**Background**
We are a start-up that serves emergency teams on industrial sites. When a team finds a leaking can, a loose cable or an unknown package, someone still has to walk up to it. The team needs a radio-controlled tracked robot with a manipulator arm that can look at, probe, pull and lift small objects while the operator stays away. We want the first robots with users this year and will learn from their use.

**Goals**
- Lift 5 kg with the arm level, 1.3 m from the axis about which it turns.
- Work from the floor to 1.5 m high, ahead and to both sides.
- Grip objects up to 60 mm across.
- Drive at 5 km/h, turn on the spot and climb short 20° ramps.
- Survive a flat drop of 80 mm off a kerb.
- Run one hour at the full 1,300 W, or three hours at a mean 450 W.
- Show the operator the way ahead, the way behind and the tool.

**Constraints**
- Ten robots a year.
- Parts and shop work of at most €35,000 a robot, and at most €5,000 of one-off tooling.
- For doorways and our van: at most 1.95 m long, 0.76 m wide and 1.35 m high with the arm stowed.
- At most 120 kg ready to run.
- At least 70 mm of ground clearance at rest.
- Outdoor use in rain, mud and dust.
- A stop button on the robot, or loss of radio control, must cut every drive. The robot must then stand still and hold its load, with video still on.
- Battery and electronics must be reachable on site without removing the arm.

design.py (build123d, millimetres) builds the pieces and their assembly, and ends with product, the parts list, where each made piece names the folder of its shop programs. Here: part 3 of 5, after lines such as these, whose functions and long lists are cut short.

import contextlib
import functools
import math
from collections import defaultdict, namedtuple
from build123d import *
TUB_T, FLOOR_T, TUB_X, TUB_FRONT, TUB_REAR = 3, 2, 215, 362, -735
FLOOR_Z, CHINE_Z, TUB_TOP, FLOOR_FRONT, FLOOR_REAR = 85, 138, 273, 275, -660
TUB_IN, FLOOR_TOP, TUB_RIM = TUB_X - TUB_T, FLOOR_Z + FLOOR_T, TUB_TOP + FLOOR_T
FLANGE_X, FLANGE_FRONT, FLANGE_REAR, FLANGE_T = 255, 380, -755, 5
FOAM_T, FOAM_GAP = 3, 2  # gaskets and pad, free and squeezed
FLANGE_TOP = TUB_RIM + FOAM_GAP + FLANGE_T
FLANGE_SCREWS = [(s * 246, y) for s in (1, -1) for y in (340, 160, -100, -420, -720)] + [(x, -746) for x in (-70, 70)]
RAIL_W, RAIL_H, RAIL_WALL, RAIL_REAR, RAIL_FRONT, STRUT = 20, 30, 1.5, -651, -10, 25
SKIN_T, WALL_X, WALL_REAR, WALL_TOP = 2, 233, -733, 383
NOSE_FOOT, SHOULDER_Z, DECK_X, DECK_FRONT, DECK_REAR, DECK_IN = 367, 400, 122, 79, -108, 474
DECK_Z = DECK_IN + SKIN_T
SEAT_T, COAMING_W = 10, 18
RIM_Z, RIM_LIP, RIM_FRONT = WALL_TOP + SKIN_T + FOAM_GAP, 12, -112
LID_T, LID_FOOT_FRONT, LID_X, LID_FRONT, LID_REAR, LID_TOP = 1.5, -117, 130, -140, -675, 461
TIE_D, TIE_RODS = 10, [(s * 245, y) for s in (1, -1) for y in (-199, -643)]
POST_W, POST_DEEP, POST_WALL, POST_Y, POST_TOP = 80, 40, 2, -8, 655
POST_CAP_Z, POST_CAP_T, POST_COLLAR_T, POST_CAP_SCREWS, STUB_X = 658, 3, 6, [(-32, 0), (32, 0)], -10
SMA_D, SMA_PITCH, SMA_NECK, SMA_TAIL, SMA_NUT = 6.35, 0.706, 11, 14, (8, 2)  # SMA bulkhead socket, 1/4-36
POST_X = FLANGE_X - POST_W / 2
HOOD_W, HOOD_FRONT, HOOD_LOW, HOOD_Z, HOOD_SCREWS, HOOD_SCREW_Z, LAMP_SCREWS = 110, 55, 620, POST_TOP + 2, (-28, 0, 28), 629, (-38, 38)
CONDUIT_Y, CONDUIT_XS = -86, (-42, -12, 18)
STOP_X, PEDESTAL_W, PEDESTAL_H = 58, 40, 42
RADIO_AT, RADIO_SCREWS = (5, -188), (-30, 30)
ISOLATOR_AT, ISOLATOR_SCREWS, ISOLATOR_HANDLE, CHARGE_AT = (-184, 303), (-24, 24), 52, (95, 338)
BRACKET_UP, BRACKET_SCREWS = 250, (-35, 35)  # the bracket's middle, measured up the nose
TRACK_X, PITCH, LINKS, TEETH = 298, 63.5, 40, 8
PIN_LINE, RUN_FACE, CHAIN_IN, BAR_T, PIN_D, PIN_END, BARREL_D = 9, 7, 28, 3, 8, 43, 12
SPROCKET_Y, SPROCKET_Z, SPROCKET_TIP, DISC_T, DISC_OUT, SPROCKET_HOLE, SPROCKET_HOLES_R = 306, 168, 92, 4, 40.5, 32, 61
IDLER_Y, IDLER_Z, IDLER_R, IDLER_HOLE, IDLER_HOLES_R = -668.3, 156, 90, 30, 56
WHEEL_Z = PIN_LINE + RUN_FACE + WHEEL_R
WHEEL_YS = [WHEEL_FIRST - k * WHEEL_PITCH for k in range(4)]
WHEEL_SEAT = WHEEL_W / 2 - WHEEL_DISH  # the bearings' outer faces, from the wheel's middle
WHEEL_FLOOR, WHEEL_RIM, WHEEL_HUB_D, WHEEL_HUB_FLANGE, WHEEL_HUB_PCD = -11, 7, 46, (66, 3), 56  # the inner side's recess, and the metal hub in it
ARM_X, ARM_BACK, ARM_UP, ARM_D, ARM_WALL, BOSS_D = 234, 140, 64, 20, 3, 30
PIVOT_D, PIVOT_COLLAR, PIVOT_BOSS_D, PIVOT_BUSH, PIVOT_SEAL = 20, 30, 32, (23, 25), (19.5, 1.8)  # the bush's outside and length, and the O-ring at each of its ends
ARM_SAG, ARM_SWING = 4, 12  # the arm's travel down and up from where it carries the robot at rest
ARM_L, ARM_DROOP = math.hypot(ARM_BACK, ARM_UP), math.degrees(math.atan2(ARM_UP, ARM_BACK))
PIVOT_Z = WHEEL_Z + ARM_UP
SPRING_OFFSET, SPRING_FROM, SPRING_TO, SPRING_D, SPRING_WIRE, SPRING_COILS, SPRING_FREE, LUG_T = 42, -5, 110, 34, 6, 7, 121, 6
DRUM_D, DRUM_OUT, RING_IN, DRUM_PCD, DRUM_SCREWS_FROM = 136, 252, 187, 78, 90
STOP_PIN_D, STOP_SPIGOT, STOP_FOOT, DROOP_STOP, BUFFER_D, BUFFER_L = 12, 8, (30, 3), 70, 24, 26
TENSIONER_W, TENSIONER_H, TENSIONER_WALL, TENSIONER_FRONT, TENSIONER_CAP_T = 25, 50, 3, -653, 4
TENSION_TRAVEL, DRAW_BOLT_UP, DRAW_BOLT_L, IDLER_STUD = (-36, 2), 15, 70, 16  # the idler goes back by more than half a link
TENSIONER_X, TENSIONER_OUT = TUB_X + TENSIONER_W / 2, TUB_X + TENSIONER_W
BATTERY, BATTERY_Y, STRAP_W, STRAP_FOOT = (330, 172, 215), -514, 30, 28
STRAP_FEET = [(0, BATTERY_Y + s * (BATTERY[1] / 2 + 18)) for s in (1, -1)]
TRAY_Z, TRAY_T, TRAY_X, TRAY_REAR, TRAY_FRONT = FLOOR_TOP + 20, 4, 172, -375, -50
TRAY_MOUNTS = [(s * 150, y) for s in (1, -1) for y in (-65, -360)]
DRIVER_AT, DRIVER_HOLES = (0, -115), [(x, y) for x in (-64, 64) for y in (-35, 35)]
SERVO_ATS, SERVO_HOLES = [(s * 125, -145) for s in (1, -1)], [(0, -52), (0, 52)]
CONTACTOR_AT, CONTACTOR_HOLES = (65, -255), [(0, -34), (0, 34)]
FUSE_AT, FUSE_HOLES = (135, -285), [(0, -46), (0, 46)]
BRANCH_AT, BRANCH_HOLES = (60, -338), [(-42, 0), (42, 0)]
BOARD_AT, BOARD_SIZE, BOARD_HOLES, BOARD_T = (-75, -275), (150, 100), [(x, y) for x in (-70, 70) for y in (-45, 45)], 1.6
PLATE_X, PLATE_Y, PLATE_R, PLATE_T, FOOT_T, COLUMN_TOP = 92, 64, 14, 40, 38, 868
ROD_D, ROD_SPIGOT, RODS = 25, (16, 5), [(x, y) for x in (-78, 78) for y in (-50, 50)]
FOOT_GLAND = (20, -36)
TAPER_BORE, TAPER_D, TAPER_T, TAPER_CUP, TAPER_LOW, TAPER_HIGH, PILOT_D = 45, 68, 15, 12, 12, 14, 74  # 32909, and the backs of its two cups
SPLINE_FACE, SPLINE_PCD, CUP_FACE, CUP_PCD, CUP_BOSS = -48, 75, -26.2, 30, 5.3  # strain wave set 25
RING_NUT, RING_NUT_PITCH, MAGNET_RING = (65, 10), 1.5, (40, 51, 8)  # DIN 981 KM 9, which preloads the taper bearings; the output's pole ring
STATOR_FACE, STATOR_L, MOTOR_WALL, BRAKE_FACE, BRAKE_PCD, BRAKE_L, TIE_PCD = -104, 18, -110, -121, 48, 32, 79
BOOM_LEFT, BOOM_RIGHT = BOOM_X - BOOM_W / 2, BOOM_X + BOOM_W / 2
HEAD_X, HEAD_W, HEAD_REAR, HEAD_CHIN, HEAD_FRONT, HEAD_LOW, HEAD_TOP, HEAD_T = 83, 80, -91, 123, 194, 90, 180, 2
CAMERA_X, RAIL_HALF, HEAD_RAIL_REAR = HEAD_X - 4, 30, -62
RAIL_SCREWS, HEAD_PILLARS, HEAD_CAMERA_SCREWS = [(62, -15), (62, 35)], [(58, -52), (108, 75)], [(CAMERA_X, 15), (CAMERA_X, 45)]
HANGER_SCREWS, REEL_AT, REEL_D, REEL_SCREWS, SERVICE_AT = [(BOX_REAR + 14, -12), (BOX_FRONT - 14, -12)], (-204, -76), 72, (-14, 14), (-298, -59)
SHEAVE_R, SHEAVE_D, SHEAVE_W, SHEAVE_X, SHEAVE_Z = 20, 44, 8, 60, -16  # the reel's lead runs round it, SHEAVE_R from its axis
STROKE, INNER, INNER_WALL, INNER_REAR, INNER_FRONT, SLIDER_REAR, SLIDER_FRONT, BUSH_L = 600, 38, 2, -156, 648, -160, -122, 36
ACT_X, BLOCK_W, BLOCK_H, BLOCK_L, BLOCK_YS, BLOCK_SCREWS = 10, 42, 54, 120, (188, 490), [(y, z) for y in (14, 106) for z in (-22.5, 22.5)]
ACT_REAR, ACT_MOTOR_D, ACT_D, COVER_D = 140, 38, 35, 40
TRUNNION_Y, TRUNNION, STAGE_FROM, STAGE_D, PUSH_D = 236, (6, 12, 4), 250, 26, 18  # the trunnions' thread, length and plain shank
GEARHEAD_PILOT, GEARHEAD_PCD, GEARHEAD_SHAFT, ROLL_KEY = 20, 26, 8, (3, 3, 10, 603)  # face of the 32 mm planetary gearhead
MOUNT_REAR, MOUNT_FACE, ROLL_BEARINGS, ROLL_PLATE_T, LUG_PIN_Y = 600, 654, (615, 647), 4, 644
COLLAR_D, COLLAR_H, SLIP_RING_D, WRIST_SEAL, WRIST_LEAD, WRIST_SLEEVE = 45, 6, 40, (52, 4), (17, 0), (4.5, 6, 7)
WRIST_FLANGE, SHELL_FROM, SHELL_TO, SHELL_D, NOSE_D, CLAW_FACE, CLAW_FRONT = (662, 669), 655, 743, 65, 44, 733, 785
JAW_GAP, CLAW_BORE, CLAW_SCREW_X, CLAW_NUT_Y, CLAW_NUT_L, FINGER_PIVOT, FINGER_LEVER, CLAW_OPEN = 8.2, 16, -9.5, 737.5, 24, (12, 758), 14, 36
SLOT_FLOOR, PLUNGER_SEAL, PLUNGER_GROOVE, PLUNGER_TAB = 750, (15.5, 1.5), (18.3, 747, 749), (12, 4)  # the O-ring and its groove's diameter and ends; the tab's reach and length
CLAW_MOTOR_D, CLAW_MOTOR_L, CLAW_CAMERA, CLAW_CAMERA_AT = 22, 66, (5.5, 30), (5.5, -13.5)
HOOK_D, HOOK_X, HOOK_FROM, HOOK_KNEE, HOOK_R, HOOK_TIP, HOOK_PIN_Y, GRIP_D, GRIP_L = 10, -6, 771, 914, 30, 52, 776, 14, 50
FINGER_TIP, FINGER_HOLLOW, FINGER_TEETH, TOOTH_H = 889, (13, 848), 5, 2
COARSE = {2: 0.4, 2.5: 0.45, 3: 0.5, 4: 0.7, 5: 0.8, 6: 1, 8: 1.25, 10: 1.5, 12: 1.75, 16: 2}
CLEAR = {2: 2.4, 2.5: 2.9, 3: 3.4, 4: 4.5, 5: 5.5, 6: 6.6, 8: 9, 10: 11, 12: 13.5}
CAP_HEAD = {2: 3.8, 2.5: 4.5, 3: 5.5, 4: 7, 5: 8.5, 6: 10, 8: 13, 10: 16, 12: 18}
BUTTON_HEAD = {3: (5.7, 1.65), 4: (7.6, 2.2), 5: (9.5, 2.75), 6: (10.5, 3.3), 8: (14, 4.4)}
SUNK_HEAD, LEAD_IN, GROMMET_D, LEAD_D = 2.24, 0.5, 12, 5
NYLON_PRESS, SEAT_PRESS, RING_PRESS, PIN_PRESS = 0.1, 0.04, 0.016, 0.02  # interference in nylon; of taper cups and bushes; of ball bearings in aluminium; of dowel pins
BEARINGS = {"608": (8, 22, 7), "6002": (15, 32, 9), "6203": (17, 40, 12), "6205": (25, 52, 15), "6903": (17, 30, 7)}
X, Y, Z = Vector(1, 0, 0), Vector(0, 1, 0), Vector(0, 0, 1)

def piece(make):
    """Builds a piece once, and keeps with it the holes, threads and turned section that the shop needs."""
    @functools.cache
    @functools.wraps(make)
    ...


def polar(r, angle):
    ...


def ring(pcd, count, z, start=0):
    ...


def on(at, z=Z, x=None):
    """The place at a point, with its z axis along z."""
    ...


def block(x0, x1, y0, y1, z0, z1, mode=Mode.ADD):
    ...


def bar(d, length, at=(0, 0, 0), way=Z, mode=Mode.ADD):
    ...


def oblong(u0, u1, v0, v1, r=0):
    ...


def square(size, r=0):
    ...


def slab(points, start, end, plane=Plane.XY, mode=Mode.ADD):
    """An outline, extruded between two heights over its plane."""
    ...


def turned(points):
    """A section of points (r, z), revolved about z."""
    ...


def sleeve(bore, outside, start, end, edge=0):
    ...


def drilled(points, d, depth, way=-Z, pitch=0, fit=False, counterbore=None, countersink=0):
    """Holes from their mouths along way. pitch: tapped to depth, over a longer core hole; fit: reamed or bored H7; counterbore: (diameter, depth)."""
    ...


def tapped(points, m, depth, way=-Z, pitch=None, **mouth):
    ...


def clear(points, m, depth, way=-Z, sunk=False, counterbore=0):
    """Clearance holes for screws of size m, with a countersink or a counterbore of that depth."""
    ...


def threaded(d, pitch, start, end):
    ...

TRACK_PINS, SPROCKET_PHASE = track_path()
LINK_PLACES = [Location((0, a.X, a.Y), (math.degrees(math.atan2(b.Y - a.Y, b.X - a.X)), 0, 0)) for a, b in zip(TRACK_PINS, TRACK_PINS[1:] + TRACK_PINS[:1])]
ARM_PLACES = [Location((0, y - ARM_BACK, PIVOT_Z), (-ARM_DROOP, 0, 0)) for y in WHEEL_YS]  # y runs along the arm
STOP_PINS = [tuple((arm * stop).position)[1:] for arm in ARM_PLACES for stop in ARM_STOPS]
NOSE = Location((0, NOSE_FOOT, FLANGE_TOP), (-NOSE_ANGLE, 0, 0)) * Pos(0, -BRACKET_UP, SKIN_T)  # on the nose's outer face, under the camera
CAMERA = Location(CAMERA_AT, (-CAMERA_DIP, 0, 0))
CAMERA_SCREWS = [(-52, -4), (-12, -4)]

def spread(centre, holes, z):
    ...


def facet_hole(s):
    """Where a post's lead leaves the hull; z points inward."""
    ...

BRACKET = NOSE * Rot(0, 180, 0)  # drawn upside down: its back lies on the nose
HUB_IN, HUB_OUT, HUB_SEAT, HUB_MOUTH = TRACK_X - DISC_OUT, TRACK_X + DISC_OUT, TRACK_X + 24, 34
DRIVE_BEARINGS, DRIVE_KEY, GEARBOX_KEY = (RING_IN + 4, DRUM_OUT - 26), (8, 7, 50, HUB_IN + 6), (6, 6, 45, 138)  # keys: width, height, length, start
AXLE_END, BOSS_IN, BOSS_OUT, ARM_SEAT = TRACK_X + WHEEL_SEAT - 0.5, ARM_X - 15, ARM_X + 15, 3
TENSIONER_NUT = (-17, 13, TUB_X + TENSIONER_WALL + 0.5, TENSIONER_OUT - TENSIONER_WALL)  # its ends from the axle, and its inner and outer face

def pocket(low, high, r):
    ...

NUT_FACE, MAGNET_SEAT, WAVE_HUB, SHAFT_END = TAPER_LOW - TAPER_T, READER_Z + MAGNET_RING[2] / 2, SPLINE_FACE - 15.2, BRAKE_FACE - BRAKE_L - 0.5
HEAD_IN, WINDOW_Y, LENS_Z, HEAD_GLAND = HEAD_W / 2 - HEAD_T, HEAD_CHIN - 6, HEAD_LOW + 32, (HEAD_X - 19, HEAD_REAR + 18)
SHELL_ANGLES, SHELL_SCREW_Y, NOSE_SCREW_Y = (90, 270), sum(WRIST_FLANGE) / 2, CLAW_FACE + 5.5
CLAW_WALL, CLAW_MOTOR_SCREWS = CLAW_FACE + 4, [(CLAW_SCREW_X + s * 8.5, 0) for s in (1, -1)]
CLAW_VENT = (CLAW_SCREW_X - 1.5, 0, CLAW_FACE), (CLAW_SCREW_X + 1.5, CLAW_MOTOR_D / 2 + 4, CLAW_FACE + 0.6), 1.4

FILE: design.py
@piece
def make_claw_head():
    """The open slot ends ahead of an O-ring round the plunger; screw and motor lie shut in behind it."""
    r, (groove, *ends), (inner, outer) = NOSE_D / 2, PLUNGER_GROOVE, CLAW_MOTOR_SCREWS
    with BuildPart() as head:
        turned([(0, CLAW_FACE), (r, CLAW_FACE, -0.5), (r, SHELL_TO), (r + 2.5, SHELL_TO), (r - 1, SHELL_TO + 24), (r - 1, CLAW_FRONT, -1), (0, CLAW_FRONT)])
        block(-30, 30, -JAW_GAP / 2, JAW_GAP / 2, SLOT_FLOOR, CLAW_FRONT, Mode.SUBTRACT)
        drilled([(HOOK_X, 0, CLAW_FRONT)], CLAW_BORE, CLAW_FRONT - CLAW_WALL, fit=True)  # guides the nut
        drilled([(CLAW_SCREW_X, 0, CLAW_FACE)], 10.4, CLAW_WALL - CLAW_FACE, Z)
        bar(groove, ends[1] - ends[0], (HOOK_X, 0, ends[0]), mode=Mode.SUBTRACT)
        pocket(*CLAW_VENT)  # the room behind the plunger breathes into the wrist
        drilled([(*inner, CLAW_FACE)], CLEAR[2], CLAW_WALL - CLAW_FACE, Z)
        drilled([(*inner, CLAW_WALL)], 4.4, 2.2)
        drilled([(*outer, CLAW_FACE)], CLEAR[2], SLOT_FLOOR - CLAW_FACE + 1, Z)
        drilled([(*CLAW_CAMERA_AT, CLAW_FACE)], CLAW_CAMERA[0] + 0.1, CLAW_FRONT - CLAW_FACE, Z)
        for s in (1, -1):
            tapped([(0, s * r, NOSE_SCREW_Y)], 3, 7, -Y * s)
        drilled([(FINGER_PIVOT[0], -r, FINGER_PIVOT[1])], 5 - PIN_PRESS, NOSE_D, Y, fit=True)
        drilled([(HOOK_X, -r, HOOK_PIN_Y)], 3 - PIN_PRESS, NOSE_D, Y, fit=True)
    return head.part


@piece
def make_hook_bush():
    with BuildPart() as bush:
        sleeve(0, CLAW_BORE - 0.02, HOOK_FROM, CLAW_FRONT, 0.4)
        drilled([(0, 0, CLAW_FRONT)], HOOK_D + 0.1, CLAW_FRONT - HOOK_FROM + 1)
        drilled([(0, -CLAW_BORE / 2, HOOK_PIN_Y)], 3, CLAW_BORE, Y, fit=True)
    return bush.part


KNOB_D, KNOB = 7, Vector(*FINGER_PIVOT) + Vector(*polar(FINGER_LEVER, 180 + CLAW_OPEN / 2))
CLAW_STROKE = 2 * FINGER_LEVER * math.sin(math.radians(CLAW_OPEN / 2))
NOTCH = FINGER_PIVOT[0] - FINGER_LEVER - HOOK_X - KNOB_D / 2 - 0.1, CLAW_BORE, KNOB.Y - KNOB_D / 2 - 0.1, KNOB.Y + KNOB_D / 2 + 0.1, 3


@piece
def make_claw_nut():
    """A plunger about its own axis: round where it is sealed, with a blind thread, a notch for the finger's lever, and a tab in the head's slot against turning.."""
    a, b, r, (reach, length) = CLAW_NUT_Y, CLAW_NUT_Y + CLAW_NUT_L, CLAW_BORE / 2 - 0.03, PLUNGER_TAB
    with BuildPart() as nut:
        turned([(0, a), (r, a, -0.6), (r, b - length), (reach + 1, b - length), (reach + 1, b), (0, b)])
        with BuildSketch(Plane.XY.offset(b - length)):
            Circle(reach + 2)
            Circle(r, mode=Mode.SUBTRACT)
            Rectangle(reach, JAW_GAP - 0.2, align=(Align.MAX, Align.CENTER), mode=Mode.SUBTRACT)
        extrude(amount=length, mode=Mode.SUBTRACT)
        drilled([(0.5 - CLAW_BORE / 2, y, b) for y in (-5, 5)], 3.2, length + 0.3)  # relief for the slot's edges
        slab(oblong(*NOTCH), -r, r, Plane.XZ, Mode.SUBTRACT)
        tapped([(CLAW_SCREW_X - HOOK_X, 0, a)], 5, 18, Z)
    return nut.part


# The last two pieces lie as on the boom: y forward and z up, from the roll axis
@piece
def make_finger():
    """Hollow, with a toothed flank that leans toward the hook and draws round work into the jaw."""
    (x, y), inner = FINGER_PIVOT, HOOK_X + GRIP_D / 2 + 0.1
    tip, hollow = Vector(inner, FINGER_TIP - 7), Vector(*FINGER_HOLLOW)
    flank = [tip + (hollow - tip) * k / (2 * FINGER_TEETH) + X * TOOTH_H * (k % 2) for k in range(2 * FINGER_TEETH + 1)]
    with BuildPart() as finger:
        slab([(x - 6, y), (x + 6.5, y), (hollow.X + 9, hollow.Y, 40), (inner + 6, FINGER_TIP, 1.5), (inner, FINGER_TIP, 1.5), *[(p.X, p.Y) for p in flank], (x - 6, y + 30, 30)], -4, 4)
        bar(13, 8, (x, y, -4))
        slab([(0, -4.5), (4.5, -4.5), (9.5, -2.3, 3), (FINGER_LEVER, -2.3), (FINGER_LEVER, 2.3), (9.5, 2.3, 3), (4.5, 4.5), (0, 4.5)], -4, 4, Plane((x, y, 0), x_dir=(*polar(1, 180 + CLAW_OPEN / 2), 0), z_dir=Z))
        bar(KNOB_D, 8, (KNOB.X, KNOB.Y, -4))
        drilled([(x, y, 4)], 5.05, 8, fit=True)
    return finger.part


HOOK_BEND = 98


@piece
def make_hook():
    knee = Vector(HOOK_X, HOOK_KNEE - HOOK_R, -HOOK_R)
    at_angle = lambda a: knee + Vector(0, *polar(HOOK_R, 90 - a))
    path = Wire([Edge.make_line((HOOK_X, HOOK_FROM, 0), at_angle(0)), Edge.make_three_point_arc(at_angle(0), at_angle(HOOK_BEND / 2), at_angle(HOOK_BEND)),
                 Edge.make_line(at_angle(HOOK_BEND), at_angle(HOOK_BEND) + Vector(0, *polar(HOOK_TIP, -HOOK_BEND)))])
    with BuildPart() as hook:
        with BuildSketch(Plane((HOOK_X, HOOK_FROM, 0), z_dir=Y)):
            Circle(HOOK_D / 2)
        sweep(path=path)
        drilled([(HOOK_X, HOOK_PIN_Y, HOOK_D / 2)], 3.1, HOOK_D)
    return hook.part


# ---------------------------------------------------------------- standard parts
def hexagon(flats, start, end, mode=Mode.ADD, plane=Plane.XY):
    slab([polar(flats / math.sqrt(3), a) for a in range(0, 360, 60)], start, end, plane, mode)


@piece
def make_screw(standard, m, length):
    r, key = m / 2, {2: 1.5, 3: 2.5, 4: 3, 5: 4, 6: 5, 8: 6, 10: 8, 12: 10}[m]
    if standard == "ISO4762":
        head, top = [(r, 0), (CAP_HEAD[m] / 2, 0), (CAP_HEAD[m] / 2, m, -m / 10), (0, m)], m
    elif standard == "ISO7380":
        d, top = BUTTON_HEAD[m]
        head, key = [(r, 0), (d / 2, 0), (d / 2, top * 0.15), (d * 0.42, top * 0.5), (d * 0.22, top), (0, top)], key * 0.7
    else:
        head, top, key = [(r, r - SUNK_HEAD * r), (SUNK_HEAD * r, 0), (0, 0)], 0, key * 0.8
    with BuildPart() as screw:
        turned([(0, -length), (r, -length, -min(0.12 * m, 0.6)), *head])
        hexagon(key, top - 0.4 * m, top, Mode.SUBTRACT)
    return screw.part


@piece
def make_ring(bore, outside, height):
    """Washers, bushes, magnets, windows and the like."""
    with BuildPart() as part:
        sleeve(bore, outside, 0, height)
    return part.part


@piece
def make_o_ring(bore, cord):
    with BuildPart() as seal:
        Torus((bore + cord) / 2, cord / 2)
    return seal.part


@piece
def make_hub_plug():
    """Its ribs grip the bore below z = 0."""
    r = HUB_MOUTH / 2 + 0.04
    with BuildPart() as plug:
        turned([(0, 0), (r - 1.5, 0), (r - 1.5, -8), (r, -8, -0.6), (r, 0), (r + 2.5, 0), (r + 2.5, 2, 1.5), (0, 2)])
    return plug.part


@piece
def make_dowel(d, length):
    with BuildPart() as dowel:
        turned([(0, 0), (d / 2, 0, -d / 10), (d / 2, length, -d / 10), (0, length)])
    return dowel.part


@piece
def make_nut(m, flats, height, pitch):
    with BuildPart() as nut:
        hexagon(flats, 0, height)
        tapped([(0, 0, height)], m, height, pitch=pitch)
    return nut.part


@piece
def make_lock_nut(m, flats, metal, height):
    """ISO 10511."""
    with BuildPart() as nut:
        hexagon(flats, 0, metal)
        turned([(0, metal), (flats / 2 - 0.25, metal), (0.4 * flats, height), (0, height)])
        drilled([(0, 0, height)], m, height)
    return nut.part


@piece
def make_rivet_nut(m, head):
    """As set; head: the height of a flat head, or 0 for a flush one."""
    with BuildPart() as nut:
        bar(m + 2.04, 10, way=-Z)
        if head:
            bar(2 * m, head)
        tapped([(0, 0, head)], m, 10 + head)
    return nut.part


@piece
def make_draw_bolt():
    """ISO 4017 M8."""
    with BuildPart() as bolt:
        turned([(0, -DRAW_BOLT_L), (4, -DRAW_BOLT_L, -0.6), (4, 0), (0, 0)])
        hexagon(13, 0, 5.3)
    return bolt.part


@piece
def make_trunnion():
    """ISO 2342 slotted headless screw; its plain shank is the pivot."""
    m, length, shank = TRUNNION
    with BuildPart() as screw:
        turned([(0, -length), (m / 2, -length, -0.6), (m / 2, -shank), (m / 2 - 0.04, -shank), (m / 2 - 0.04, 0, -0.3), (0, 0)])
        threaded(m, COARSE[m], -length, -shank)
        block(-m, m, -0.5, 0.5, -1.6, 0, Mode.SUBTRACT)
    return screw.part


@piece
def make_sheave():
    r, w, lead = SHEAVE_D / 2, SHEAVE_W / 2, LEAD_D / 2
    with BuildPart() as sheave:
        turned([(2.55, -w), (r, -w), (r, -lead - 0.3), (SHEAVE_R - lead, -lead - 0.3, lead), (SHEAVE_R - lead, lead + 0.3, lead), (r, lead + 0.3), (r, w), (2.55, w)])
    return sheave.part


@piece
def make_grommet():
    """Its groove grips the sheet below z = 0, and its bore the lead."""
    r = GROMMET_D / 2 + 0.5
    with BuildPart() as grommet:
        turned([(LEAD_D / 2, -SKIN_T - 2), (r - 1, -SKIN_T - 2), (r + 0.8, -SKIN_T), (r, -SKIN_T), (r, 0), (r + 1.5, 0), (r + 1.5, 1.5, 1), (LEAD_D / 2, 1.5)])
    return grommet.part


@piece
def make_cable_bush(bore, length):
    """A rubber plug for a thick wall; it is squeezed by an eighth."""
    r, flange = GROMMET_D / 2 + (GROMMET_D - bore) / 14, GROMMET_D / 2 + 2
    with BuildPart() as bush:
        turned([(bore / 2, -length), (r, -length, -1), (r, 0), (flange, 0), (flange, 1.5, 1), (bore / 2, 1.5)])
    return bush.part


@piece
def make_standoff(m, flats, height, stud):
    with BuildPart() as standoff:
        hexagon(flats, 0, height)
        if stud:
            bar(m, stud, way=-Z)
            threaded(m, COARSE[m], -stud, 0)
        tapped([(0, 0, height)], m, 2.5 * m if stud else height)
    return standoff.part


@piece
def make_key(width, height, length):
    """DIN 6885 A; it lies along z, on y = 0."""
    with BuildPart() as key:
        slab(oblong(-width / 2, width / 2, 0, length, width / 2), -height, 0, Plane.XZ)
    return key.part


@piece
def make_circlip(groove, outside):
    """DIN 471."""
    with BuildPart() as clip:
        sleeve(groove, outside, 0, 1)
        block(0, outside, -1.5, 1.5, 0, 1, Mode.SUBTRACT)
    return clip.part


@piece
def make_bearing_ring_of(number, outer):
    """The balls are drawn as a rib of the outer ring, which runs in the inner ring's raceway."""
    bore, outside, width = BEARINGS[number]
    split, race, seal, low, high = bore / 2 + 0.16 * (outside - bore), bore / 2 + 0.1 * (outside - bore), outside / 2 - 0.14 * (outside - bore), 0.3 * width, 0.7 * width
    with BuildPart() as part:
        if outer:
            turned([(split + 0.05, 0.3), (seal, 0.3), (seal, 0), (outside / 2, 0), (outside / 2, width), (seal, width), (seal, width - 0.3), (split + 0.05, width - 0.3),
                    (split + 0.05, high), (race + 0.05, high), (race + 0.05, low), (split + 0.05, low)])
        else:
            turned([(bore / 2, 0), (split, 0), (split, low - 0.05), (race, low - 0.05), (race, high + 0.05), (split, high + 0.05), (split, width), (bore / 2, width)])
    return part.part


@piece
def make_shaft_seal(bore, outside):
    """DIN 3760 AS, 7 wide, with the standard's 0.2 of interference outside; its back and its dust lip lie at z = 7."""
    r, o = bore / 2, outside / 2 + 0.1
    with BuildPart() as seal:
        turned([(o - 1.6, 0), (o, 0), (o, 7), (r, 7), (r, 6.6), (r + 1, 5.6), (r + 1, 4.5), (r, 3.6), (r, 3), (r + 1, 2), (r + 2.5, 2), (r + 2.5, 5.4), (o - 1.6, 5.4)])
    return seal.part


@piece
def make_wrist_seal():
    """Lip seal of form G; its lip looks outward, to -z."""
    r, o, width = COLLAR_D / 2 - 0.1, WRIST_SEAL[0] / 2 + 0.1, WRIST_SEAL[1]
    with BuildPart() as seal:
        turned([(o - 1, 0), (o, 0), (o, width, -0.4), (r + 0.8, width), (r, 1.6), (r, 1), (r + 1, 1), (r + 1.6, width - 1), (o - 1, width - 1)])
    return seal.part


@piece
def make_taper_cup():
    """32909; its back lies on z = 0."""
    with BuildPart() as cup:
        turned([(29.6, 0), (TAPER_D / 2, 0), (TAPER_D / 2, TAPER_CUP), (32.2, TAPER_CUP)])
    return cup.part


@piece
def make_taper_cone():
    with BuildPart() as cone:
        turned([(TAPER_BORE / 2, 0), (26, 0), (29.78, 1), (32.05, 11.5), (30.5, 13.5), (27.5, 13.5), (27.5, TAPER_T), (TAPER_BORE / 2, TAPER_T)])
    return cone.part


@piece
def make_ring_nut():
    """DIN 981, with four slots for a hook spanner; it bears with its face at z = 0."""
    d, width = RING_NUT
    with BuildPart() as nut:
        turned([(0, 0), (28, 0), (d / 2, 2.5), (d / 2, width), (0, width)])
        tapped([(0, 0, width)], TAPER_BORE, width, pitch=RING_NUT_PITCH)
        with PolarLocations(d / 2, 4):
            Box(5, 6, 2 * width, mode=Mode.SUBTRACT)
    return nut.part


# ---------------------------------------------------------------- bought units
@piece
def make_track_chain():
    """Offset-sidebar conveyor chain, as it lies round the wheels. Each extended pin is pressed into the wide end of a link, and turns in the barrel of the next; the links and the joining pin are drawn as one."""
    a, b, c, h = CHAIN_IN, CHAIN_IN + BAR_T, CHAIN_IN + 2 * BAR_T, RUN_FACE
    with BuildPart() as link:
        for s in (1, -1):
            slab([(s * x, y) for x, y in [(a, -h), (b, -h), (b, PITCH - 12), (c, PITCH - 9), (c, PITCH + h), (b, PITCH + h), (b, PITCH - 8), (a, PITCH - 11)]], -h, h)
        slab(oblong(-h, PITCH + h, -h, h, h), -c, c, Plane.YZ, Mode.INTERSECT)
        bar(BARREL_D, 2 * a, (-a, 0, 0), X)
        bar(PIN_D, 2 * PIN_END, (-PIN_END, 0, 0), X)
    with BuildPart() as chain:
        add([place * link.part for place in LINK_PLACES])
    return chain.part


GEAR_CASE = (112, RING_IN)


@piece
def make_track_gearbox():
    with BuildPart() as case:
        sleeve(35.2, 92, *GEAR_CASE, 3)
        block(-30, -75, -42, 42, *GEAR_CASE)
        drilled([(0, 0, RING_IN)], 60, 3.5)
        tapped(ring(DRUM_PCD, 6, RING_IN), 6, 15)
    return case.part


@piece
def make_track_motor():
    """Motor, with the brake and encoder under its rear cover."""
    with BuildPart() as motor:
        for d, start, length in ((84, 75, 12), (80, 87, 125), (84, 212, 10), (72, 222, 56)):
            bar(d, length, (-start, 0, sum(GEAR_CASE) / 2), -X)
    return motor.part


@piece
def make_track_gearbox_shaft():
    with BuildPart() as shaft:
        sleeve(20, 35, GEAR_CASE[0], RING_IN + 1)
        block(-3, 3, 0, 12.8, GEAR_CASE[0], RING_IN + 1, Mode.SUBTRACT)
    return shaft.part


@piece
def make_circular_spline():
    with BuildPart() as spline:
        sleeve(63.6, 85, SPLINE_FACE - 10, SPLINE_FACE, 0.8)
        clear(ring(SPLINE_PCD, 12, SPLINE_FACE), 4, 10)
    return spline.part


@piece
def make_flexspline():
    f, rim = CUP_FACE, SPLINE_FACE - 10
    with BuildPart() as cup:
        turned([(10, f), (20, f), (20, f - 0.4), (31.2, f - 0.4, -2.7), (31.2, SPLINE_FACE + 1), (31.6, SPLINE_FACE), (31.6, rim), (30.4, rim), (30.4, f - 1.2, -2.3), (20, f - 1.2), (20, f - CUP_BOSS), (10, f - CUP_BOSS)])
        clear(ring(CUP_PCD, 8, f, 22.5), 6, CUP_BOSS)
    return cup.part


@piece
def make_wave_generator():
    z = SPLINE_FACE
    with BuildPart() as wave:
        turned([(5.5, z), (30.2, z), (30.2, z - 9.7), (27.8, z - 9.7), (27.8, z - 6), (24.2, z - 6), (24.2, z - 9.7), (12.55, z - 9.7), (12.55, WAVE_HUB), (5.5, WAVE_HUB)])
        block(-2, 2, 0, 7.3, WAVE_HUB, z, Mode.SUBTRACT)
    return wave.part


@piece
def make_stator():
    a, b = STATOR_FACE, STATOR_FACE + STATOR_L
    with BuildPart() as stator:
        turned([(25.5, a), (26.8, a), (26.8, a - 5, -1.5), (33, a - 5, -1.5), (33, a), (35, a), (35, b), (33, b), (33, b + 5, -1.5), (26.8, b + 5, -1.5), (26.8, b), (25.5, b)])
    return stator.part


@piece
def make_brake():
    """A body 24.4 long, on its friction flange."""
    z = BRAKE_FACE
    with BuildPart() as brake:
        sleeve(15, 56, z - 3, z)
        sleeve(14, 56, z - BRAKE_L, z - 7.6, 0.5)
        for p in ring(BRAKE_PCD, 3, z, 90):
            bar(5.5, 8, p, -Z)
        drilled(ring(BRAKE_PCD, 3, z, 90), 3.2, BRAKE_L)
    return brake.part


@piece
def make_brake_disc():
    z = BRAKE_FACE - 3.1
    with BuildPart() as disc:
        turned([(4, z), (20, z), (20, z - 4.4), (6.5, z - 4.4), (6.5, z - 10), (4, z - 10)])
        block(-1, 1, 0, 5, z - 10, z, Mode.SUBTRACT)
    return disc.part


@piece
def make_fitting(m, pitch, neck, flats, d, height, bore=0):
    """A gland, socket or sensor with a threaded neck below z = 0, a hexagon and a round top."""
    with BuildPart() as fitting:
        hexagon(flats, 0, flats / 4)
        turned([(0, -neck), (m / 2, -neck, -0.5), (m / 2, 0), (d / 2, 0), (d / 2, height, -d / 8), (0, height)])
        threaded(m, pitch, -neck, 0)
        if bore:
            drilled([(0, 0, height)], bore, height + neck)
    return fitting.part


@piece
def make_elbow(m, pitch, neck, size):
    """An angled connector; its spout points along +y."""
    with BuildPart() as elbow:
        slab(square(size, 2), 0, size)
        bar(m, neck, way=-Z)
        threaded(m, pitch, -neck, 0)
        bar(size - 4, size, (0, 0, size / 2), Y)
    return elbow.part


@piece
def make_module(width, length, height, holes, foot):
    """A cased unit on a foot plate with holes for M4."""
    with BuildPart() as module:
        slab(oblong(-width / 2, width / 2, -length / 2, length / 2, 3), 0, foot)
        x = min([abs(u) - 6 for u, _ in holes if u] or [width / 2])
        y = min([abs(v) - 6 for u, v in holes if not u] or [length / 2])
        slab(oblong(-x, x, -y, y, 4), foot, height)
        clear(spread((0, 0), holes, foot), 4, foot)
    return module.part

TERMINALS = [(s * 130, 50) for s in (1, -1)]


@piece
def make_battery():
    w, d, h = BATTERY
    with BuildPart() as battery:
        slab(oblong(-w / 2, w / 2, -d / 2, d / 2, 10), 0, h)
        chamfer(battery.edges().group_by(Axis.Z)[0] + battery.edges().group_by(Axis.Z)[-1], 3)
        for p in TERMINALS:
            bar(18, 14, (*p, h))
    return battery.part


@piece
def make_rubber_mount():
    with BuildPart() as mount:
        bar(20, TRAY_Z - FLOOR_TOP)
        tapped([(0, 0, 0)], 6, 7, Z)
        tapped([(0, 0, TRAY_Z - FLOOR_TOP)], 6, 7)
    return mount.part


@piece
def make_stop_button():
    """z = 0 is the panel's face."""
    with BuildPart() as button:
        turned([(0, -14), (11, -14), (11, 0), (15, 0), (15, 14), (10, 14), (10, 28), (20, 28), (20, 42, 7), (0, 42)])
    return button.part


@piece
def make_stop_contacts():
    with BuildPart() as contacts:
        block(-15, 15, -15, 15, -48, -SKIN_T)
        drilled([(0, 0, -SKIN_T)], 22, 12)
    return contacts.part


@piece
def make_isolator():
    """z = 0 is the wall's inner face, z outward."""
    with BuildPart() as body:
        slab(oblong(-30, 30, -16, 16, 8), -10, 0)
        bar(32, 45, way=-Z)
        bar(16, SKIN_T + 4)
        drilled([(0, 0, SKIN_T + 4)], 7.1, 20)
        bar(12, 4, (0, 0, -12), mode=Mode.SUBTRACT)
        block(-1.6, 1.6, 0, 6, -12, SKIN_T + 4, Mode.SUBTRACT)  # the key comes out when the switch is off
        tapped([(u, 0, 0) for u in ISOLATOR_SCREWS], 4, 8)
    return body.part


@piece
def make_isolator_key():
    """Its one arm lies level when the switch is on, and turns upright, away from the hull's flange."""
    with BuildPart() as key:
        bar(7, 20, (0, 0, SKIN_T + 4), -Z)
        block(0, 5.5, -1.5, 1.5, -11.9, -8.1)
        bar(14, 8, (0, 0, SKIN_T + 4))
        slab(oblong(-8, ISOLATOR_HANDLE, -4, 4, 3), SKIN_T + 9, SKIN_T + 20)
    return key.part


@piece
def make_lamp():
    with BuildPart() as lamp:
        slab(oblong(-50, 50, POST_DEEP / 2 + 2, HOOD_FRONT - 2, 2), -33, 0)
        tapped([(x, 36, 0) for x in LAMP_SCREWS], 4, 8)
    return lamp.part


AERIAL_AT, AERIAL_WAY = Vector(2, -38, 44), Vector(-0.36, 0.1, 1)


@piece
def make_radio():
    """Radio and rear camera in one aluminium case."""
    with BuildPart() as radio:
        slab(oblong(-43, 43, -29, 29, 3), 0, 60)
        tapped([(x, 0, 0) for x in RADIO_SCREWS], 5, 9, Z)
        drilled([(0, -29, 10)], 12, 3, Y)
    return radio.part


@piece
def make_aerial():
    with BuildPart() as aerial:
        bar(13, 16, (AERIAL_AT.X, -29, AERIAL_AT.Z), -Y)
        bar(11, 42, AERIAL_AT, AERIAL_WAY)
        bar(7, 165, AERIAL_AT, AERIAL_WAY)
    return aerial.part


@piece
def make_aerial_socket():
    """z = 0 is the panel's underside; the lead is crimped into its tail."""
    with BuildPart() as socket:
        hexagon(SMA_NUT[0] + 1.5, -3, 0)
        turned([(0, -SMA_TAIL), (3, -SMA_TAIL), (3, 0), (SMA_D / 2, 0), (SMA_D / 2, SMA_NECK, -0.3), (0, SMA_NECK)])
        threaded(SMA_D, SMA_PITCH, 0, SMA_NECK)
    return socket.part


@piece
def make_stub_aerial():
    with BuildPart() as aerial:
        turned([(0, 0), (5.5, 0, -0.5), (5.5, 7), (4.5, 8), (4.5, 20, 2), (0, 20)])
        tapped([(0, 0, 0)], SMA_D, 7.5, Z, SMA_PITCH)
    return aerial.part


@piece
def make_nose_camera():
    with BuildPart() as camera:
        slab(oblong(-28, 28, -21, 21, 4), -62, 84, Plane.XZ)
        bar(34, 8, (0, 62, 0), Y)
        for s in (1, -1):
            tapped([(s * 28, *p) for p in CAMERA_SCREWS], 5, 8, -X * s)
    return camera.part


@piece
def make_zoom_camera():
    x, floor = CAMERA_X, HEAD_LOW + HEAD_T
    with BuildPart() as camera:
        block(x - 24, x + 24, -5, 90, floor, floor + 58)
        bar(44, 20, (x, 90, LENS_Z), Y)
        tapped(spread((0, 0), HEAD_CAMERA_SCREWS, floor), 4, 8, Z)
    return camera.part


def gear_motor(face, sizes, pilot, holes, m, shaft):
    """A round gear motor behind its mounting face; sizes: (diameter, length) from the face back."""
    z = face
    for d, length in sizes:
        bar(d, length, (0, 0, z), -Z)
        z -= length
    bar(pilot, 2, (0, 0, face))
    drilled([(0, 0, face + 2)], shaft + 0.1, 10)
    tapped(holes, m, 2.5 * m)


PISTON_L, ACT_FRONT = 30, BLOCK_YS[1] + BLOCK_L


@piece
def make_actuator_case():
    """Two-stage actuator with its motor in line; its screws are not drawn."""
    gland = STAGE_FROM + PISTON_L + STROKE / 2
    with BuildPart() as case:
        turned([(0, ACT_REAR), (ACT_MOTOR_D / 2, ACT_REAR, -2), (ACT_MOTOR_D / 2, BLOCK_YS[0] - 1), (ACT_D / 2 - 0.1, BLOCK_YS[0] - 1), (ACT_D / 2 - 0.1, ACT_FRONT, -1), (STAGE_D / 2 + 0.05, ACT_FRONT),
                (STAGE_D / 2 + 0.05, gland), (STAGE_D / 2 + 2, gland), (STAGE_D / 2 + 2, STAGE_FROM), (0, STAGE_FROM)])
        for s in (1, -1):
            tapped([(s * ACT_D / 2, 0, TRUNNION_Y)], TRUNNION[0], 11, -X * s)
    return case.part


@piece
def make_actuator_stage():
    r, floor = STAGE_D / 2, STAGE_FROM + 3
    gland = floor + PISTON_L + STROKE / 2
    with BuildPart() as stage:
        turned([(0, STAGE_FROM), (r + 1.95, STAGE_FROM), (r + 1.95, STAGE_FROM + PISTON_L), (r, STAGE_FROM + PISTON_L), (r, ACT_FRONT + 6, -1), (PUSH_D / 2 + 0.05, ACT_FRONT + 6),
                (PUSH_D / 2 + 0.05, gland), (r - 2, gland), (r - 2, floor), (0, floor)])
    return stage.part


@piece
def make_actuator_rod():
    r, start = PUSH_D / 2 - 0.02, STAGE_FROM + 3
    with BuildPart() as rod:
        turned([(0, start), (STAGE_D / 2 - 2.05, start), (STAGE_D / 2 - 2.05, start + PISTON_L), (r, start + PISTON_L), (r, MOUNT_FACE, -0.5), (0, MOUNT_FACE)])
        drilled([(-r, 0, LUG_PIN_Y)], 5.1, PUSH_D, X)
    return rod.part


@piece
def make_roll_motor():
    face = MOUNT_REAR - ROLL_PLATE_T
    with BuildPart() as motor:
        gear_motor(face, [(32, 45), (26, 46), (28, 30), (22, 14)], GEARHEAD_PILOT, ring(GEARHEAD_PCD, 4, face, 45), 3, GEARHEAD_SHAFT)  # gearhead, motor, brake and encoder
    return motor.part


@piece
def make_claw_motor():
    with BuildPart() as motor:
        gear_motor(CLAW_FACE, [(CLAW_MOTOR_D, CLAW_MOTOR_L)], 10, [(x - CLAW_SCREW_X, 0, CLAW_FACE) for x, _ in CLAW_MOTOR_SCREWS], 2, 5)
    return motor.part


@piece
def make_claw_motor_screw():
    with BuildPart() as shaft:
        bar(5, 29, (0, 0, CLAW_FACE - 8))
        threaded(5, COARSE[5], CLAW_FACE + 3, CLAW_FACE + 21)
    return shaft.part


@piece
def make_roll_motor_shaft():
    """With the key that it is sold with."""
    (width, height, length, start), face = ROLL_KEY, MOUNT_REAR - ROLL_PLATE_T
    with BuildPart() as shaft:
        bar(GEARHEAD_SHAFT, 28, (0, 0, face - 8))
        slab(oblong(-width / 2, width / 2, start, start + length, width / 2), -2.2 - height, -2.2, Plane.XZ)
    return shaft.part


REEL_MOUTH = 10


@piece
def make_cable_reel():
    with BuildPart() as reel:
        turned([(0, -44), (REEL_D / 2, -44, 8), (REEL_D / 2, 0, 3), (0, 0)])
        tapped([(u, 0, 0) for u in REEL_SCREWS], 4, 8)
        drilled([(0, REEL_D / 2, SHEAVE_X - BOOM_RIGHT)], LEAD_D + 2, REEL_MOUTH, -Y)
    return reel.part


SLIP_RING_SPLIT = MOUNT_FACE + 4


@piece
def make_slip_ring_brushes():
    with BuildPart() as holder:
        sleeve(27, SLIP_RING_D, MOUNT_FACE, SLIP_RING_SPLIT - 0.1)
    return holder.part


@piece
def make_slip_ring():
    with BuildPart() as disc:
        sleeve(20.05, SLIP_RING_D, SLIP_RING_SPLIT, WRIST_FLANGE[0])
    return disc.part


# ---------------------------------------------------------------- where each copy stands, on which body, and in which order it is fitted
at, bodies, joins, joints, couples, stops, springs, drives, fasteners = defaultdict(list), defaultdict(list), [], [], [], [], [], [], {}
_steps = [[]]
HERE, FLIP = Location(), Rot(180, 0, 0)
SCREW_NAMES = {"ISO4762": "Cap screw", "ISO7380": "Button screw", "ISO10642": "Countersunk screw"}
CAP, BUTTON, SUNK = SCREW_NAMES


def point(place, p=(0, 0, 0)):
    return [round(v, 4) for v in (place * Pos(*p)).position]


def heading(place, way=Z):
    return [round(v, 6) + 0.0 for v in (place * Pos(*way)).position - place.position]


def copies(name, body, places):
    places = places if isinstance(places, list) else [places]
    names = [f"{name}-{len(at[name]) + k + 1}" for k in range(len(places))]
    at[name] += places
    bodies[body] += names
    return names


def step(names, place, way, travel):
    """way: where they come from, in the coordinates of place; a list of moves is a path."""
    if isinstance(way, list):
        _steps[-1].append({"put": names, "path": [heading(place, move) for move in way]})
    else:
        _steps[-1].append({"put": names, "from": heading(place, way), "travel": travel} if _steps[-1] else {"put": names})


def put(name, body, places, way=Z, travel=60, join=None):
    """Fits copies of a piece; those that come from the same side share a step. join: (kind, the copies that they are joined to)."""
    names, sides = copies(name, body, places), defaultdict(list)
    for copy, place in zip(names, at[name][-len(names):]):
        sides[tuple(heading(place, way[0] if isinstance(way, list) else way))].append((copy, place))
        joins.extend([copy, other, join[0]] for other in (join[1:] if join else ()))
    for side in sides.values():
        step([copy for copy, _ in side], side[0][1], way, travel)
    return names[0] if len(names) == 1 else names


def unit(place, parts, way=Z, travel=60):
    """Fits the parts (name, body) of one bought unit together."""
    names = [copies(name, body, place)[0] for name, body in parts]
    step(names, place, way, travel)
    return names


@contextlib.contextmanager
def group(name, place=HERE, way=Z, travel=100):
    _steps.append([])
    yield
    steps = _steps.pop()
    _steps[-1].append({"group": name, "steps": steps})
    step(["@" + name], place, way, travel)


def screws(standard, m, length, body, frame, points, head=Z, locked_in=None):
    name = f"{SCREW_NAMES[standard]} M{m}x{length}"
    fasteners[name] = {"bought": f"{standard} M{m}x{length}"}
    return put(name, body, [frame * on(p, head) for p in points], Z, length + 2, locked_in and ("glue", locked_in))


def sealed_screws(m, length, body, frame, points):
    """Button screws from below, on bonded sealing washers."""
    put(f"Sealing washer M{m}", body, [frame * on(p, -Z) for p in points], travel=20)
    screws(BUTTON, m, length, body, frame * Pos(0, 0, -1), points, -Z)


def bearing(number, place, housing, shaft, way=Z, travel=60):
    """housing and shaft: (body, the copy that the ring is pressed to, or None)."""
    rings = unit(place, [(f"Bearing {number} outer ring", housing[0]), (f"Bearing {number} inner ring", shaft[0])], way, travel)
    joins.extend([ring, seat[1], "press"] for ring, seat in zip(rings, (housing, shaft)) if seat[1])
    return rings


def following(name):
    """The copy of that name that is fitted next."""
    return f"{name}-{len(at[name]) + 1}"


def latest(name):
    return f"{name}-{len(at[name])}"


def sealed(names, wall):
    joins.extend([copy, wall, "glue"] for copy in (names if isinstance(names, list) else [names]))


def key(sizes, body, shaft, seat, way=Y):
    width, height, length, start = sizes
    return put(f"Key {width}x{height}x{length}", body, shaft * Pos(0, seat, start), way, height + 4)


def pin(d, length, body, place, *seats):
    return put(f"Pin {d}x{length}", body, place, -Z, length + 10, ("press", *seats))


def joint(name, kind, base, moves, place, axis=Z, **more):
    joints.append({"name": name, "type": kind, "on": base, "moves": moves, "at": point(place), "axis": heading(place, axis), **more})


def across(s, y, z, turn=0):
    """A frame on the side s with z outward; x points forward, turned up by an angle."""
    return on((0, y, z), (s, 0, 0), (0, *polar(1, turn)))


SIDES = {1: "right", -1: "left"}


def fit_tub():
    floor = put("Tub floor", "hull", HERE)
    walls = {s: put("Tub side", "hull", across(1, 0, 0) * Pos(0, 0, TUB_IN if s > 0 else -TUB_X), Z * s, join=("weld", floor)) for s in SIDES}
    for s, wall in walls.items():
        rail = put("Tub rail", "hull", on((s * (TUB_IN - RAIL_W / 2), 0, PIVOT_Z), Y), [X * -40 * s, Y * -150], join=("weld", wall))
        put("Pivot pin", "hull", [across(s, y - ARM_BACK, PIVOT_Z) for y in WHEEL_YS], join=("weld", wall, rail))
        put("Stop pin", "hull", [across(s, *p) for p in STOP_PINS], join=("weld", wall))
        put("Spring seat", "hull", [arm * on((0, 0, SPRING_OFFSET + s * LUG_T / 2), Z * -s, Y) for arm in ARM_PLACES], Y, join=("weld", wall))
        put("Tensioner", "hull", across(s, 0, IDLER_Z), join=("weld", wall))
    put("Idler beam", "hull", on((0, IDLER_Y, IDLER_Z), X), Y, 160, ("weld", *walls.values()))
    put("Battery tray", "hull", Pos(0, BATTERY_Y, FLOOR_TOP) * Rot(0, 0, 90), travel=250, join=("weld", floor))
    flange = put("Tub flange", "hull", Pos(0, 0, TUB_TOP), join=("weld", floor, *walls.values()))
    put("Rivet nut M5", "hull", [Pos(*p, TUB_RIM) for p in FLANGE_SCREWS], travel=14, join=("press", flange))


def fit_track_drive(s):
    name, fixed, shaft = f"{SIDES[s]} track", across(s, SPROCKET_Y, SPROCKET_Z), across(s, SPROCKET_Y, SPROCKET_Z, SPROCKET_PHASE)
    body = f"{SIDES[s]} sprocket"
    with group(f"{name} shaft", fixed, Z, 160):  # pressed together on the bench
        spindle = put("Drive shaft", body, shaft)
        bearing("6205", fixed * Pos(0, 0, DRIVE_BEARINGS[0]), ("hull", None), (body, spindle), -Z, 100)
        bearing("6205", fixed * Pos(0, 0, DRIVE_BEARINGS[1]), ("hull", following("Drive drum")), (body, spindle), Z, 100)
        drum = put("Drive drum", "hull", fixed, travel=130)
    sealed(drum, f"Tub side-{len(at['Drive drum'])}")
    put("Bearing ring", "hull", fixed, [Z * -100, Y * 160 * s])
    screws(CAP, 6, 45, "hull", fixed, ring(DRUM_PCD, 2, DRUM_OUT - 7, DRUM_SCREWS_FROM))
    key(GEARBOX_KEY, body, shaft, 6.5)
    motor = [copies(part, owner, place)[0] for part, owner, place in (("Track motor", "hull", fixed), ("Track gearbox", "hull", fixed), ("Track gearbox shaft", body, shaft))]
    step(motor, fixed, [Z * -80, X * -30, Y * 160 * s], 0)
    put("End washer M8", body, shaft * Pos(0, 0, GEAR_CASE[0] - 4), -Z, 20)
    screws(CAP, 8, 20, body, shaft, [(0, 0, GEAR_CASE[0] - 4)], -Z, spindle)
    screws(CAP, 6, 70, "hull", fixed, ring(DRUM_PCD, 6, DRUM_OUT - 7))
    put("Seal 30x47x7", "hull", fixed * Pos(0, 0, DRUM_OUT - 7), travel=90, join=("press", drum))
    sealed(put("Seal sleeve", body, shaft, travel=90), spindle)  # the room between its rim and the seal is packed with grease
    key(DRIVE_KEY, body, shaft, 8.5)
    joint(name, "hinge", "hull", body, Pos(s * TRACK_X, SPROCKET_Y, SPROCKET_Z), -X)
    drives.append({"joint": name, "by": [motor[0], motor[2]], "rated": 20, "peak": 45, "speed": 1200, "brake": True})


def fit_suspension(s):
    (*_, inner, outer), stern = TENSIONER_NUT, on((s * TENSIONER_X, TUB_REAR, IDLER_Z), -Y)
    put("Tensioner nut", "hull", across(1, IDLER_Y, IDLER_Z) * Pos(0, 0, 0 if s > 0 else -inner - outer), -X, 100)
    put("Idler axle", "hull", across(s, IDLER_Y, IDLER_Z))
    put("Tensioner cap", "hull", stern, travel=20)
    put("Draw bolt", "hull", stern * Pos(s * ((inner + outer) / 2 - TENSIONER_X), DRAW_BOLT_UP, TENSIONER_CAP_T), travel=DRAW_BOLT_L + 2)
    for k, (y, arm) in enumerate(zip(WHEEL_YS, ARM_PLACES)):
        body, pivot, line = f"{SIDES[s]} arm {k + 1}", across(s, y - ARM_BACK, PIVOT_Z, -ARM_DROOP), arm * Pos(s * ARM_X, 0, 0)
        droop, bump = [put(name, "hull", across(s, *p) * Pos(0, 0, TUB_X + STOP_FOOT[1]), join=("glue", f"Stop pin-{len(at['Buffer'] + at['Bump buffer']) + 1}"))
                       for name, p in zip(("Buffer", "Bump buffer"), STOP_PINS[2 * k:2 * k + 2])]
        with group(body, pivot):
            rod = put("Arm bar", body, line * on((0, 0, 0), Y))
            boss = put("Arm boss", body, pivot, -X, join=("weld", rod))
            axle = put("Wheel axle", body, across(s, y, WHEEL_Z, -ARM_DROOP), X, join=("weld", rod))
            put("Spring lug", body, line * on((-LUG_T / 2, 0, 0), X), Y, join=("weld", rod))
            put("Bush 20x23x25", body, pivot * Pos(0, 0, ARM_X - PIVOT_BUSH[1] / 2), join=("press", boss))
            for end in SIDES:
                put("Pivot seal", body, pivot * Pos(0, 0, ARM_X + end * (PIVOT_BUSH[1] + PIVOT_SEAL[1]) / 2), Z * end, 20)
        put("Washer M8", "hull", pivot * Pos(0, 0, BOSS_OUT + 0.2))
        screws(BUTTON, 8, 16, "hull", pivot, [(0, 0, BOSS_OUT + 3.2)], locked_in=axle.replace("Wheel axle", "Pivot pin"))
        spring = put("Suspension spring", "hull", line * on((0, SPRING_FROM, SPRING_OFFSET), Y), X * s)
        springs.append({"copy": spring, "from": ["hull", point(line, (0, SPRING_FROM, SPRING_OFFSET))], "to": [body, point(line, (0, SPRING_TO, SPRING_OFFSET))]})
        joint(body, "hinge", "hull", body, line, X, range=[-ARM_SAG, ARM_SWING])
        stops.extend([{"joint": body, "at": -ARM_SAG, "between": [rod, droop]}, {"joint": body, "at": ARM_SWING, "between": [axle, bump]}])


def fit_track(s):
    """The shoes are welded to the chain on the bench; the track is then laid round the wheels and closed with its last pin."""
    side, shaft = SIDES[s], across(s, SPROCKET_Y, SPROCKET_Z, SPROCKET_PHASE)
    sprocket, chain = f"{side} sprocket", following("Track chain")
    with group(sprocket, shaft):
        hub = put("Sprocket hub", sprocket, shaft)
        discs = [put("Sprocket disc", sprocket, shaft * Pos(0, 0, z), way, join=("weld", hub)) for z, way in ((HUB_IN, -Z), (HUB_OUT - DISC_T, Z))]
    put("End washer M10", sprocket, shaft * Pos(0, 0, HUB_SEAT))
    screws(CAP, 10, 20, sprocket, shaft, [(0, 0, HUB_SEAT + 4)], locked_in=latest("Drive shaft"))
    put("Hub plug", sprocket, shaft * Pos(0, 0, HUB_OUT), travel=20, join=("press", hub))
    wheels = [("Road wheel", f"{side} wheel {k + 1}", f"{side} arm {k + 1}", y, WHEEL_Z, discs[0]) for k, y in enumerate(WHEEL_YS)]
    for name, body, carrier, y, z, disc in [*wheels, ("Idler", f"{side} idler", "hull", IDLER_Y, IDLER_Z, discs[1])]:
        middle = across(s, y, z) * Pos(0, 0, TRACK_X)
        with group(body, middle):
            wheel = put(name, body, middle)
            seat = put("Wheel hub", body, middle, -Z, join=("press", wheel))
            screws(CAP, 4, 20, body, middle, ring(WHEEL_HUB_PCD, 3, WHEEL_FLOOR - WHEEL_HUB_FLANGE[1], 30), -Z)
            bearing("6203", middle * Pos(0, 0, -WHEEL_SEAT), (body, seat), (carrier, None), -Z)
            put("Wheel spacer", carrier, middle)
            bearing("6203", middle * Pos(0, 0, WHEEL_SEAT - 12), (body, seat), (carrier, None))
        put("Hub cap", carrier, middle * Pos(0, 0, WHEEL_SEAT))
        screws(SUNK, 8, 20, carrier, middle, [(0, 0, WHEEL_SEAT + 8)], locked_in=[copy for copy in bodies[carrier] if "axle" in copy][-1])
        joint(body, "hinge", carrier, body, Pos(middle.position), -X)
        couples.append({"follows": body, "drive": f"{side} track", "between": [wheel, disc], "belt": chain})
    with group(f"{side} track"):
        put("Track chain", "hull", Pos(s * TRACK_X, 0, 0))
        put("Track shoe", "hull", [Pos(s * TRACK_X, 0, 0) * link for link in LINK_PLACES], -Z, join=("weld", chain))
    _steps[-1][-1] = {"put": [f"@{side} track"], "in_place": "wound"}


TRAY_TOP = TRAY_Z + TRAY_T
MODULES = {"Track driver": (140, 84, 32, tuple(DRIVER_HOLES), 3), "Servo drive": (56, 116, 34, tuple(SERVO_HOLES), 3), "Contactor": (44, 80, 62, tuple(CONTACTOR_HOLES), 3),
           "Fuse holder": (30, 104, 30, tuple(FUSE_HOLES), 3), "Fuse block": (96, 56, 30, tuple(BRANCH_HOLES), 3)}


def fit_electrics():
    put("Rubber mount", "hull", [Pos(*p, FLOOR_TOP) for p in TRAY_MOUNTS], travel=220)
    sealed_screws(6, 8, "hull", HERE, spread((0, 0), TRAY_MOUNTS, FLOOR_Z))
    with group("electronics", travel=220):
        put("Electronics tray", "hull", Pos(0, 0, TRAY_Z))
        for name, centres in (("Track driver", [DRIVER_AT]), ("Servo drive", SERVO_ATS), ("Contactor", [CONTACTOR_AT]), ("Fuse holder", [FUSE_AT]), ("Fuse block", [BRANCH_AT])):
            put(name, "hull", [Pos(*p, TRAY_TOP) for p in centres])
            screws(CAP, 4, 8, "hull", HERE, [p for centre in centres for p in spread(centre, MODULES[name][3], TRAY_TOP + 3)])
        put("Standoff M3x10", "hull", [Pos(p) for p in spread(BOARD_AT, BOARD_HOLES, TRAY_TOP)])
        put("Control board", "hull", Pos(*BOARD_AT, TRAY_TOP + 10))
        screws(CAP, 3, 6, "hull", HERE, spread(BOARD_AT, BOARD_HOLES, TRAY_TOP + 10 + BOARD_T))
    screws(CAP, 6, 10, "hull", HERE, spread((0, 0), TRAY_MOUNTS, TRAY_TOP))
    put("Battery", "hull", Pos(0, BATTERY_Y, FLOOR_TOP + SKIN_T), travel=220)
    with group("battery strap", travel=250):
        strap = put("Battery strap", "hull", Pos(0, BATTERY_Y, FLOOR_TOP))
        put("Battery pad", "hull", Pos(0, BATTERY_Y, FLOOR_TOP + SKIN_T + BATTERY[2] + FOAM_GAP - FOAM_T), -Z, 230, ("glue", strap))
    sealed_screws(5, 12, "hull", HERE, spread((0, 0), STRAP_FEET, FLOOR_Z))
    put("Nut M5", "hull", [Pos(*p, FLOOR_TOP + SKIN_T) for p in STRAP_FEET], travel=20)


REAR, LAMP, POST_CAP = on((0, WALL_REAR, 0), -Y), Pos(-POST_X, POST_Y, HOOD_Z), Pos(POST_X, POST_Y, POST_CAP_Z)


def fit_upper_hull():
    put("Hull gasket", "hull", Pos(0, 0, TUB_RIM))
    put("Washer M5", "hull", [Pos(*p, TUB_RIM + 1) for p in FLANGE_SCREWS], travel=20)
    with group("upper hull"):
        flange = put("Hull flange", "hull", Pos(0, 0, FLANGE_TOP - FLANGE_T))
        deck = put("Nose and deck", "hull", HERE, join=("weld", flange))
        sides = [put(f"Upper side {side}", "hull", HERE, X * s, join=("weld", flange, deck)) for s, side in SIDES.items()]
        rear = put("Rear wall", "hull", REAR, join=("weld", flange, *sides))
        coaming = put("Coaming", "hull", Pos(0, 0, WALL_TOP), join=("weld", rear, deck, *sides))
        seat = put("Column seat", "hull", Pos(0, 0, DECK_IN - SEAT_T), -Z, 220, ("weld", deck))
        put("Stop pedestal", "hull", Pos(STOP_X, CONDUIT_Y, DECK_Z), join=("weld", deck))
        post = put("Aerial post", "hull", Pos(POST_X, POST_Y, 0), travel=220, join=("weld", flange, sides[0]))
        collar = put("Post collar", "hull", POST_CAP * Pos(0, 0, -POST_COLLAR_T), join=("weld", post))
        put("Lamp post", "hull", Pos(-POST_X, POST_Y, 0) * Rot(0, 0, 180), travel=220, join=("weld", flange, sides[1]))
        with group("camera bracket", BRACKET, -Z, 60):
            bracket = put("Camera bracket", "hull", BRACKET)
            cheek = put("Camera cheek", "hull", BRACKET, X, join=("weld", bracket))
        sealed([bracket, cheek], deck)
        screws(BUTTON, 4, 10, "hull", NOSE, [(0, y, SKIN_T) for y in BRACKET_SCREWS])
        put("Nut M4", "hull", [NOSE * Pos(0, y, -SKIN_T) * FLIP for y in BRACKET_SCREWS], travel=20)
        put("Grommet", "hull", NOSE * Pos(0, 0, -SKIN_T) * FLIP, travel=20, join=("press", deck))
        for s, side in zip(SIDES, sides):
            put("Grommet", "hull", facet_hole(s), travel=20, join=("press", side))
        put("Long grommet", "hull", Pos(*FOOT_GLAND, DECK_IN - SEAT_T) * FLIP, travel=20, join=("press", seat))
        put("Tie rod", "hull", [Pos(*p, FLANGE_TOP) for p in TIE_RODS])
        for k, p in enumerate(TIE_RODS, 1):
            screws(SUNK, 6, 16, "hull", HERE, [(*p, FLANGE_TOP - FLANGE_T)], -Z, f"Tie rod-{k}")
        sealed(put("Column foot", "hull", Pos(0, 0, DECK_Z)), deck)
        put("Column rod", "hull", [Pos(*p, DECK_Z + FOOT_T) for p in RODS])
        screws(CAP, 10, 70, "hull", HERE, spread((0, 0), RODS, DECK_IN - SEAT_T), -Z)
        put("Foot gland", "hull", Pos(*FOOT_GLAND, DECK_Z + FOOT_T))
        put("Conduit fitting", "hull", [Pos(x, CONDUIT_Y, DECK_Z) * Rot(0, 0, 30) for x in CONDUIT_XS])
        put("Stop button", "hull", Pos(STOP_X, CONDUIT_Y, DECK_Z + PEDESTAL_H))
        put("Stop contacts", "hull", Pos(STOP_X, CONDUIT_Y, DECK_Z + PEDESTAL_H), -Z, 260)
        switch = put("Isolator", "hull", REAR * Pos(*ISOLATOR_AT), -Z)
        screws(BUTTON, 4, 8, "hull", REAR, [(ISOLATOR_AT[0] + u, ISOLATOR_AT[1], SKIN_T) for u in ISOLATOR_SCREWS])
        handle = put("Isolator key", "isolator key", REAR * Pos(*ISOLATOR_AT))
        _steps[-1][-1]["turn"] = {"at": point(REAR, ISOLATOR_AT), "axis": heading(REAR), "angle": 90}
        joint("isolator", "hinge", "hull", "isolator key", REAR * Pos(*ISOLATOR_AT), range=[0, 90], holds_by=[handle, switch])
        put("Charge socket", "hull", REAR * Pos(*CHARGE_AT, SKIN_T))
        put("Panel nut M16", "hull", REAR * Pos(*CHARGE_AT, -4), -Z)
    screws(SUNK, 5, 16, "hull", HERE, spread((0, 0), FLANGE_SCREWS, FLANGE_TOP))
    with group("post cap"):  # the lead is drawn up out of the post, and its socket crimped on
        cap = put("Post cap", "hull", POST_CAP)
        put("Aerial socket", "hull", POST_CAP * Pos(STUB_X, 0, 0), -Z)
        put("Aerial nut", "hull", POST_CAP * Pos(STUB_X, 0, POST_CAP_T), travel=20)
    sealed(cap, collar)
    screws(BUTTON, 4, 10, "hull", POST_CAP, spread((0, 0), POST_CAP_SCREWS, POST_CAP_T), locked_in=collar)
    put("Stub aerial", "hull", POST_CAP * Pos(STUB_X, 0, POST_CAP_T + SMA_NUT[1]), travel=20)
    put("Rivet nut M4", "hull", [LAMP * on((x, -POST_DEEP / 2, HOOD_SCREW_Z - HOOD_Z), -Y) for x in HOOD_SCREWS], travel=14, join=("press", "Lamp post-1"))
    with group("lamp"):
        put("Lamp hood", "hull", LAMP)
        lamp = put("Lamp", "hull", LAMP, -Z)
        screws(BUTTON, 4, 8, "hull", LAMP, [(x, 36, SKIN_T) for x in LAMP_SCREWS], locked_in=lamp)
    screws(BUTTON, 4, 10, "hull", LAMP, [(x, -POST_DEEP / 2 - SKIN_T, HOOD_SCREW_Z - HOOD_Z) for x in HOOD_SCREWS], -Y)
    put("Nose camera", "hull", CAMERA)
    put("Camera hood", "hull", CAMERA)
    for s in SIDES:
        screws(BUTTON, 5, 10, "hull", CAMERA, [(s * (28 + 2 * SKIN_T), *p) for p in CAMERA_SCREWS], X * s)
    put("Lid gasket", "hull", Pos(0, 0, WALL_TOP + SKIN_T), join=("glue", coaming))
    with group("lid"):
        lid = put("Lid", "hull", HERE, join=("weld", following("Lid rim")))
        put("Lid rim", "hull", HERE, -Z)
        sealed(unit(Pos(*RADIO_AT, LID_TOP), [("Radio", "hull"), ("Radio aerial", "hull")])[0], lid)
        screws(CAP, 5, 8, "hull", HERE, [(RADIO_AT[0] + x, RADIO_AT[1], LID_TOP - LID_T) for x in RADIO_SCREWS], -Z)
    screws(CAP, 6, 12, "hull", HERE, spread((0, 0), TIE_RODS, RIM_Z + SKIN_T))
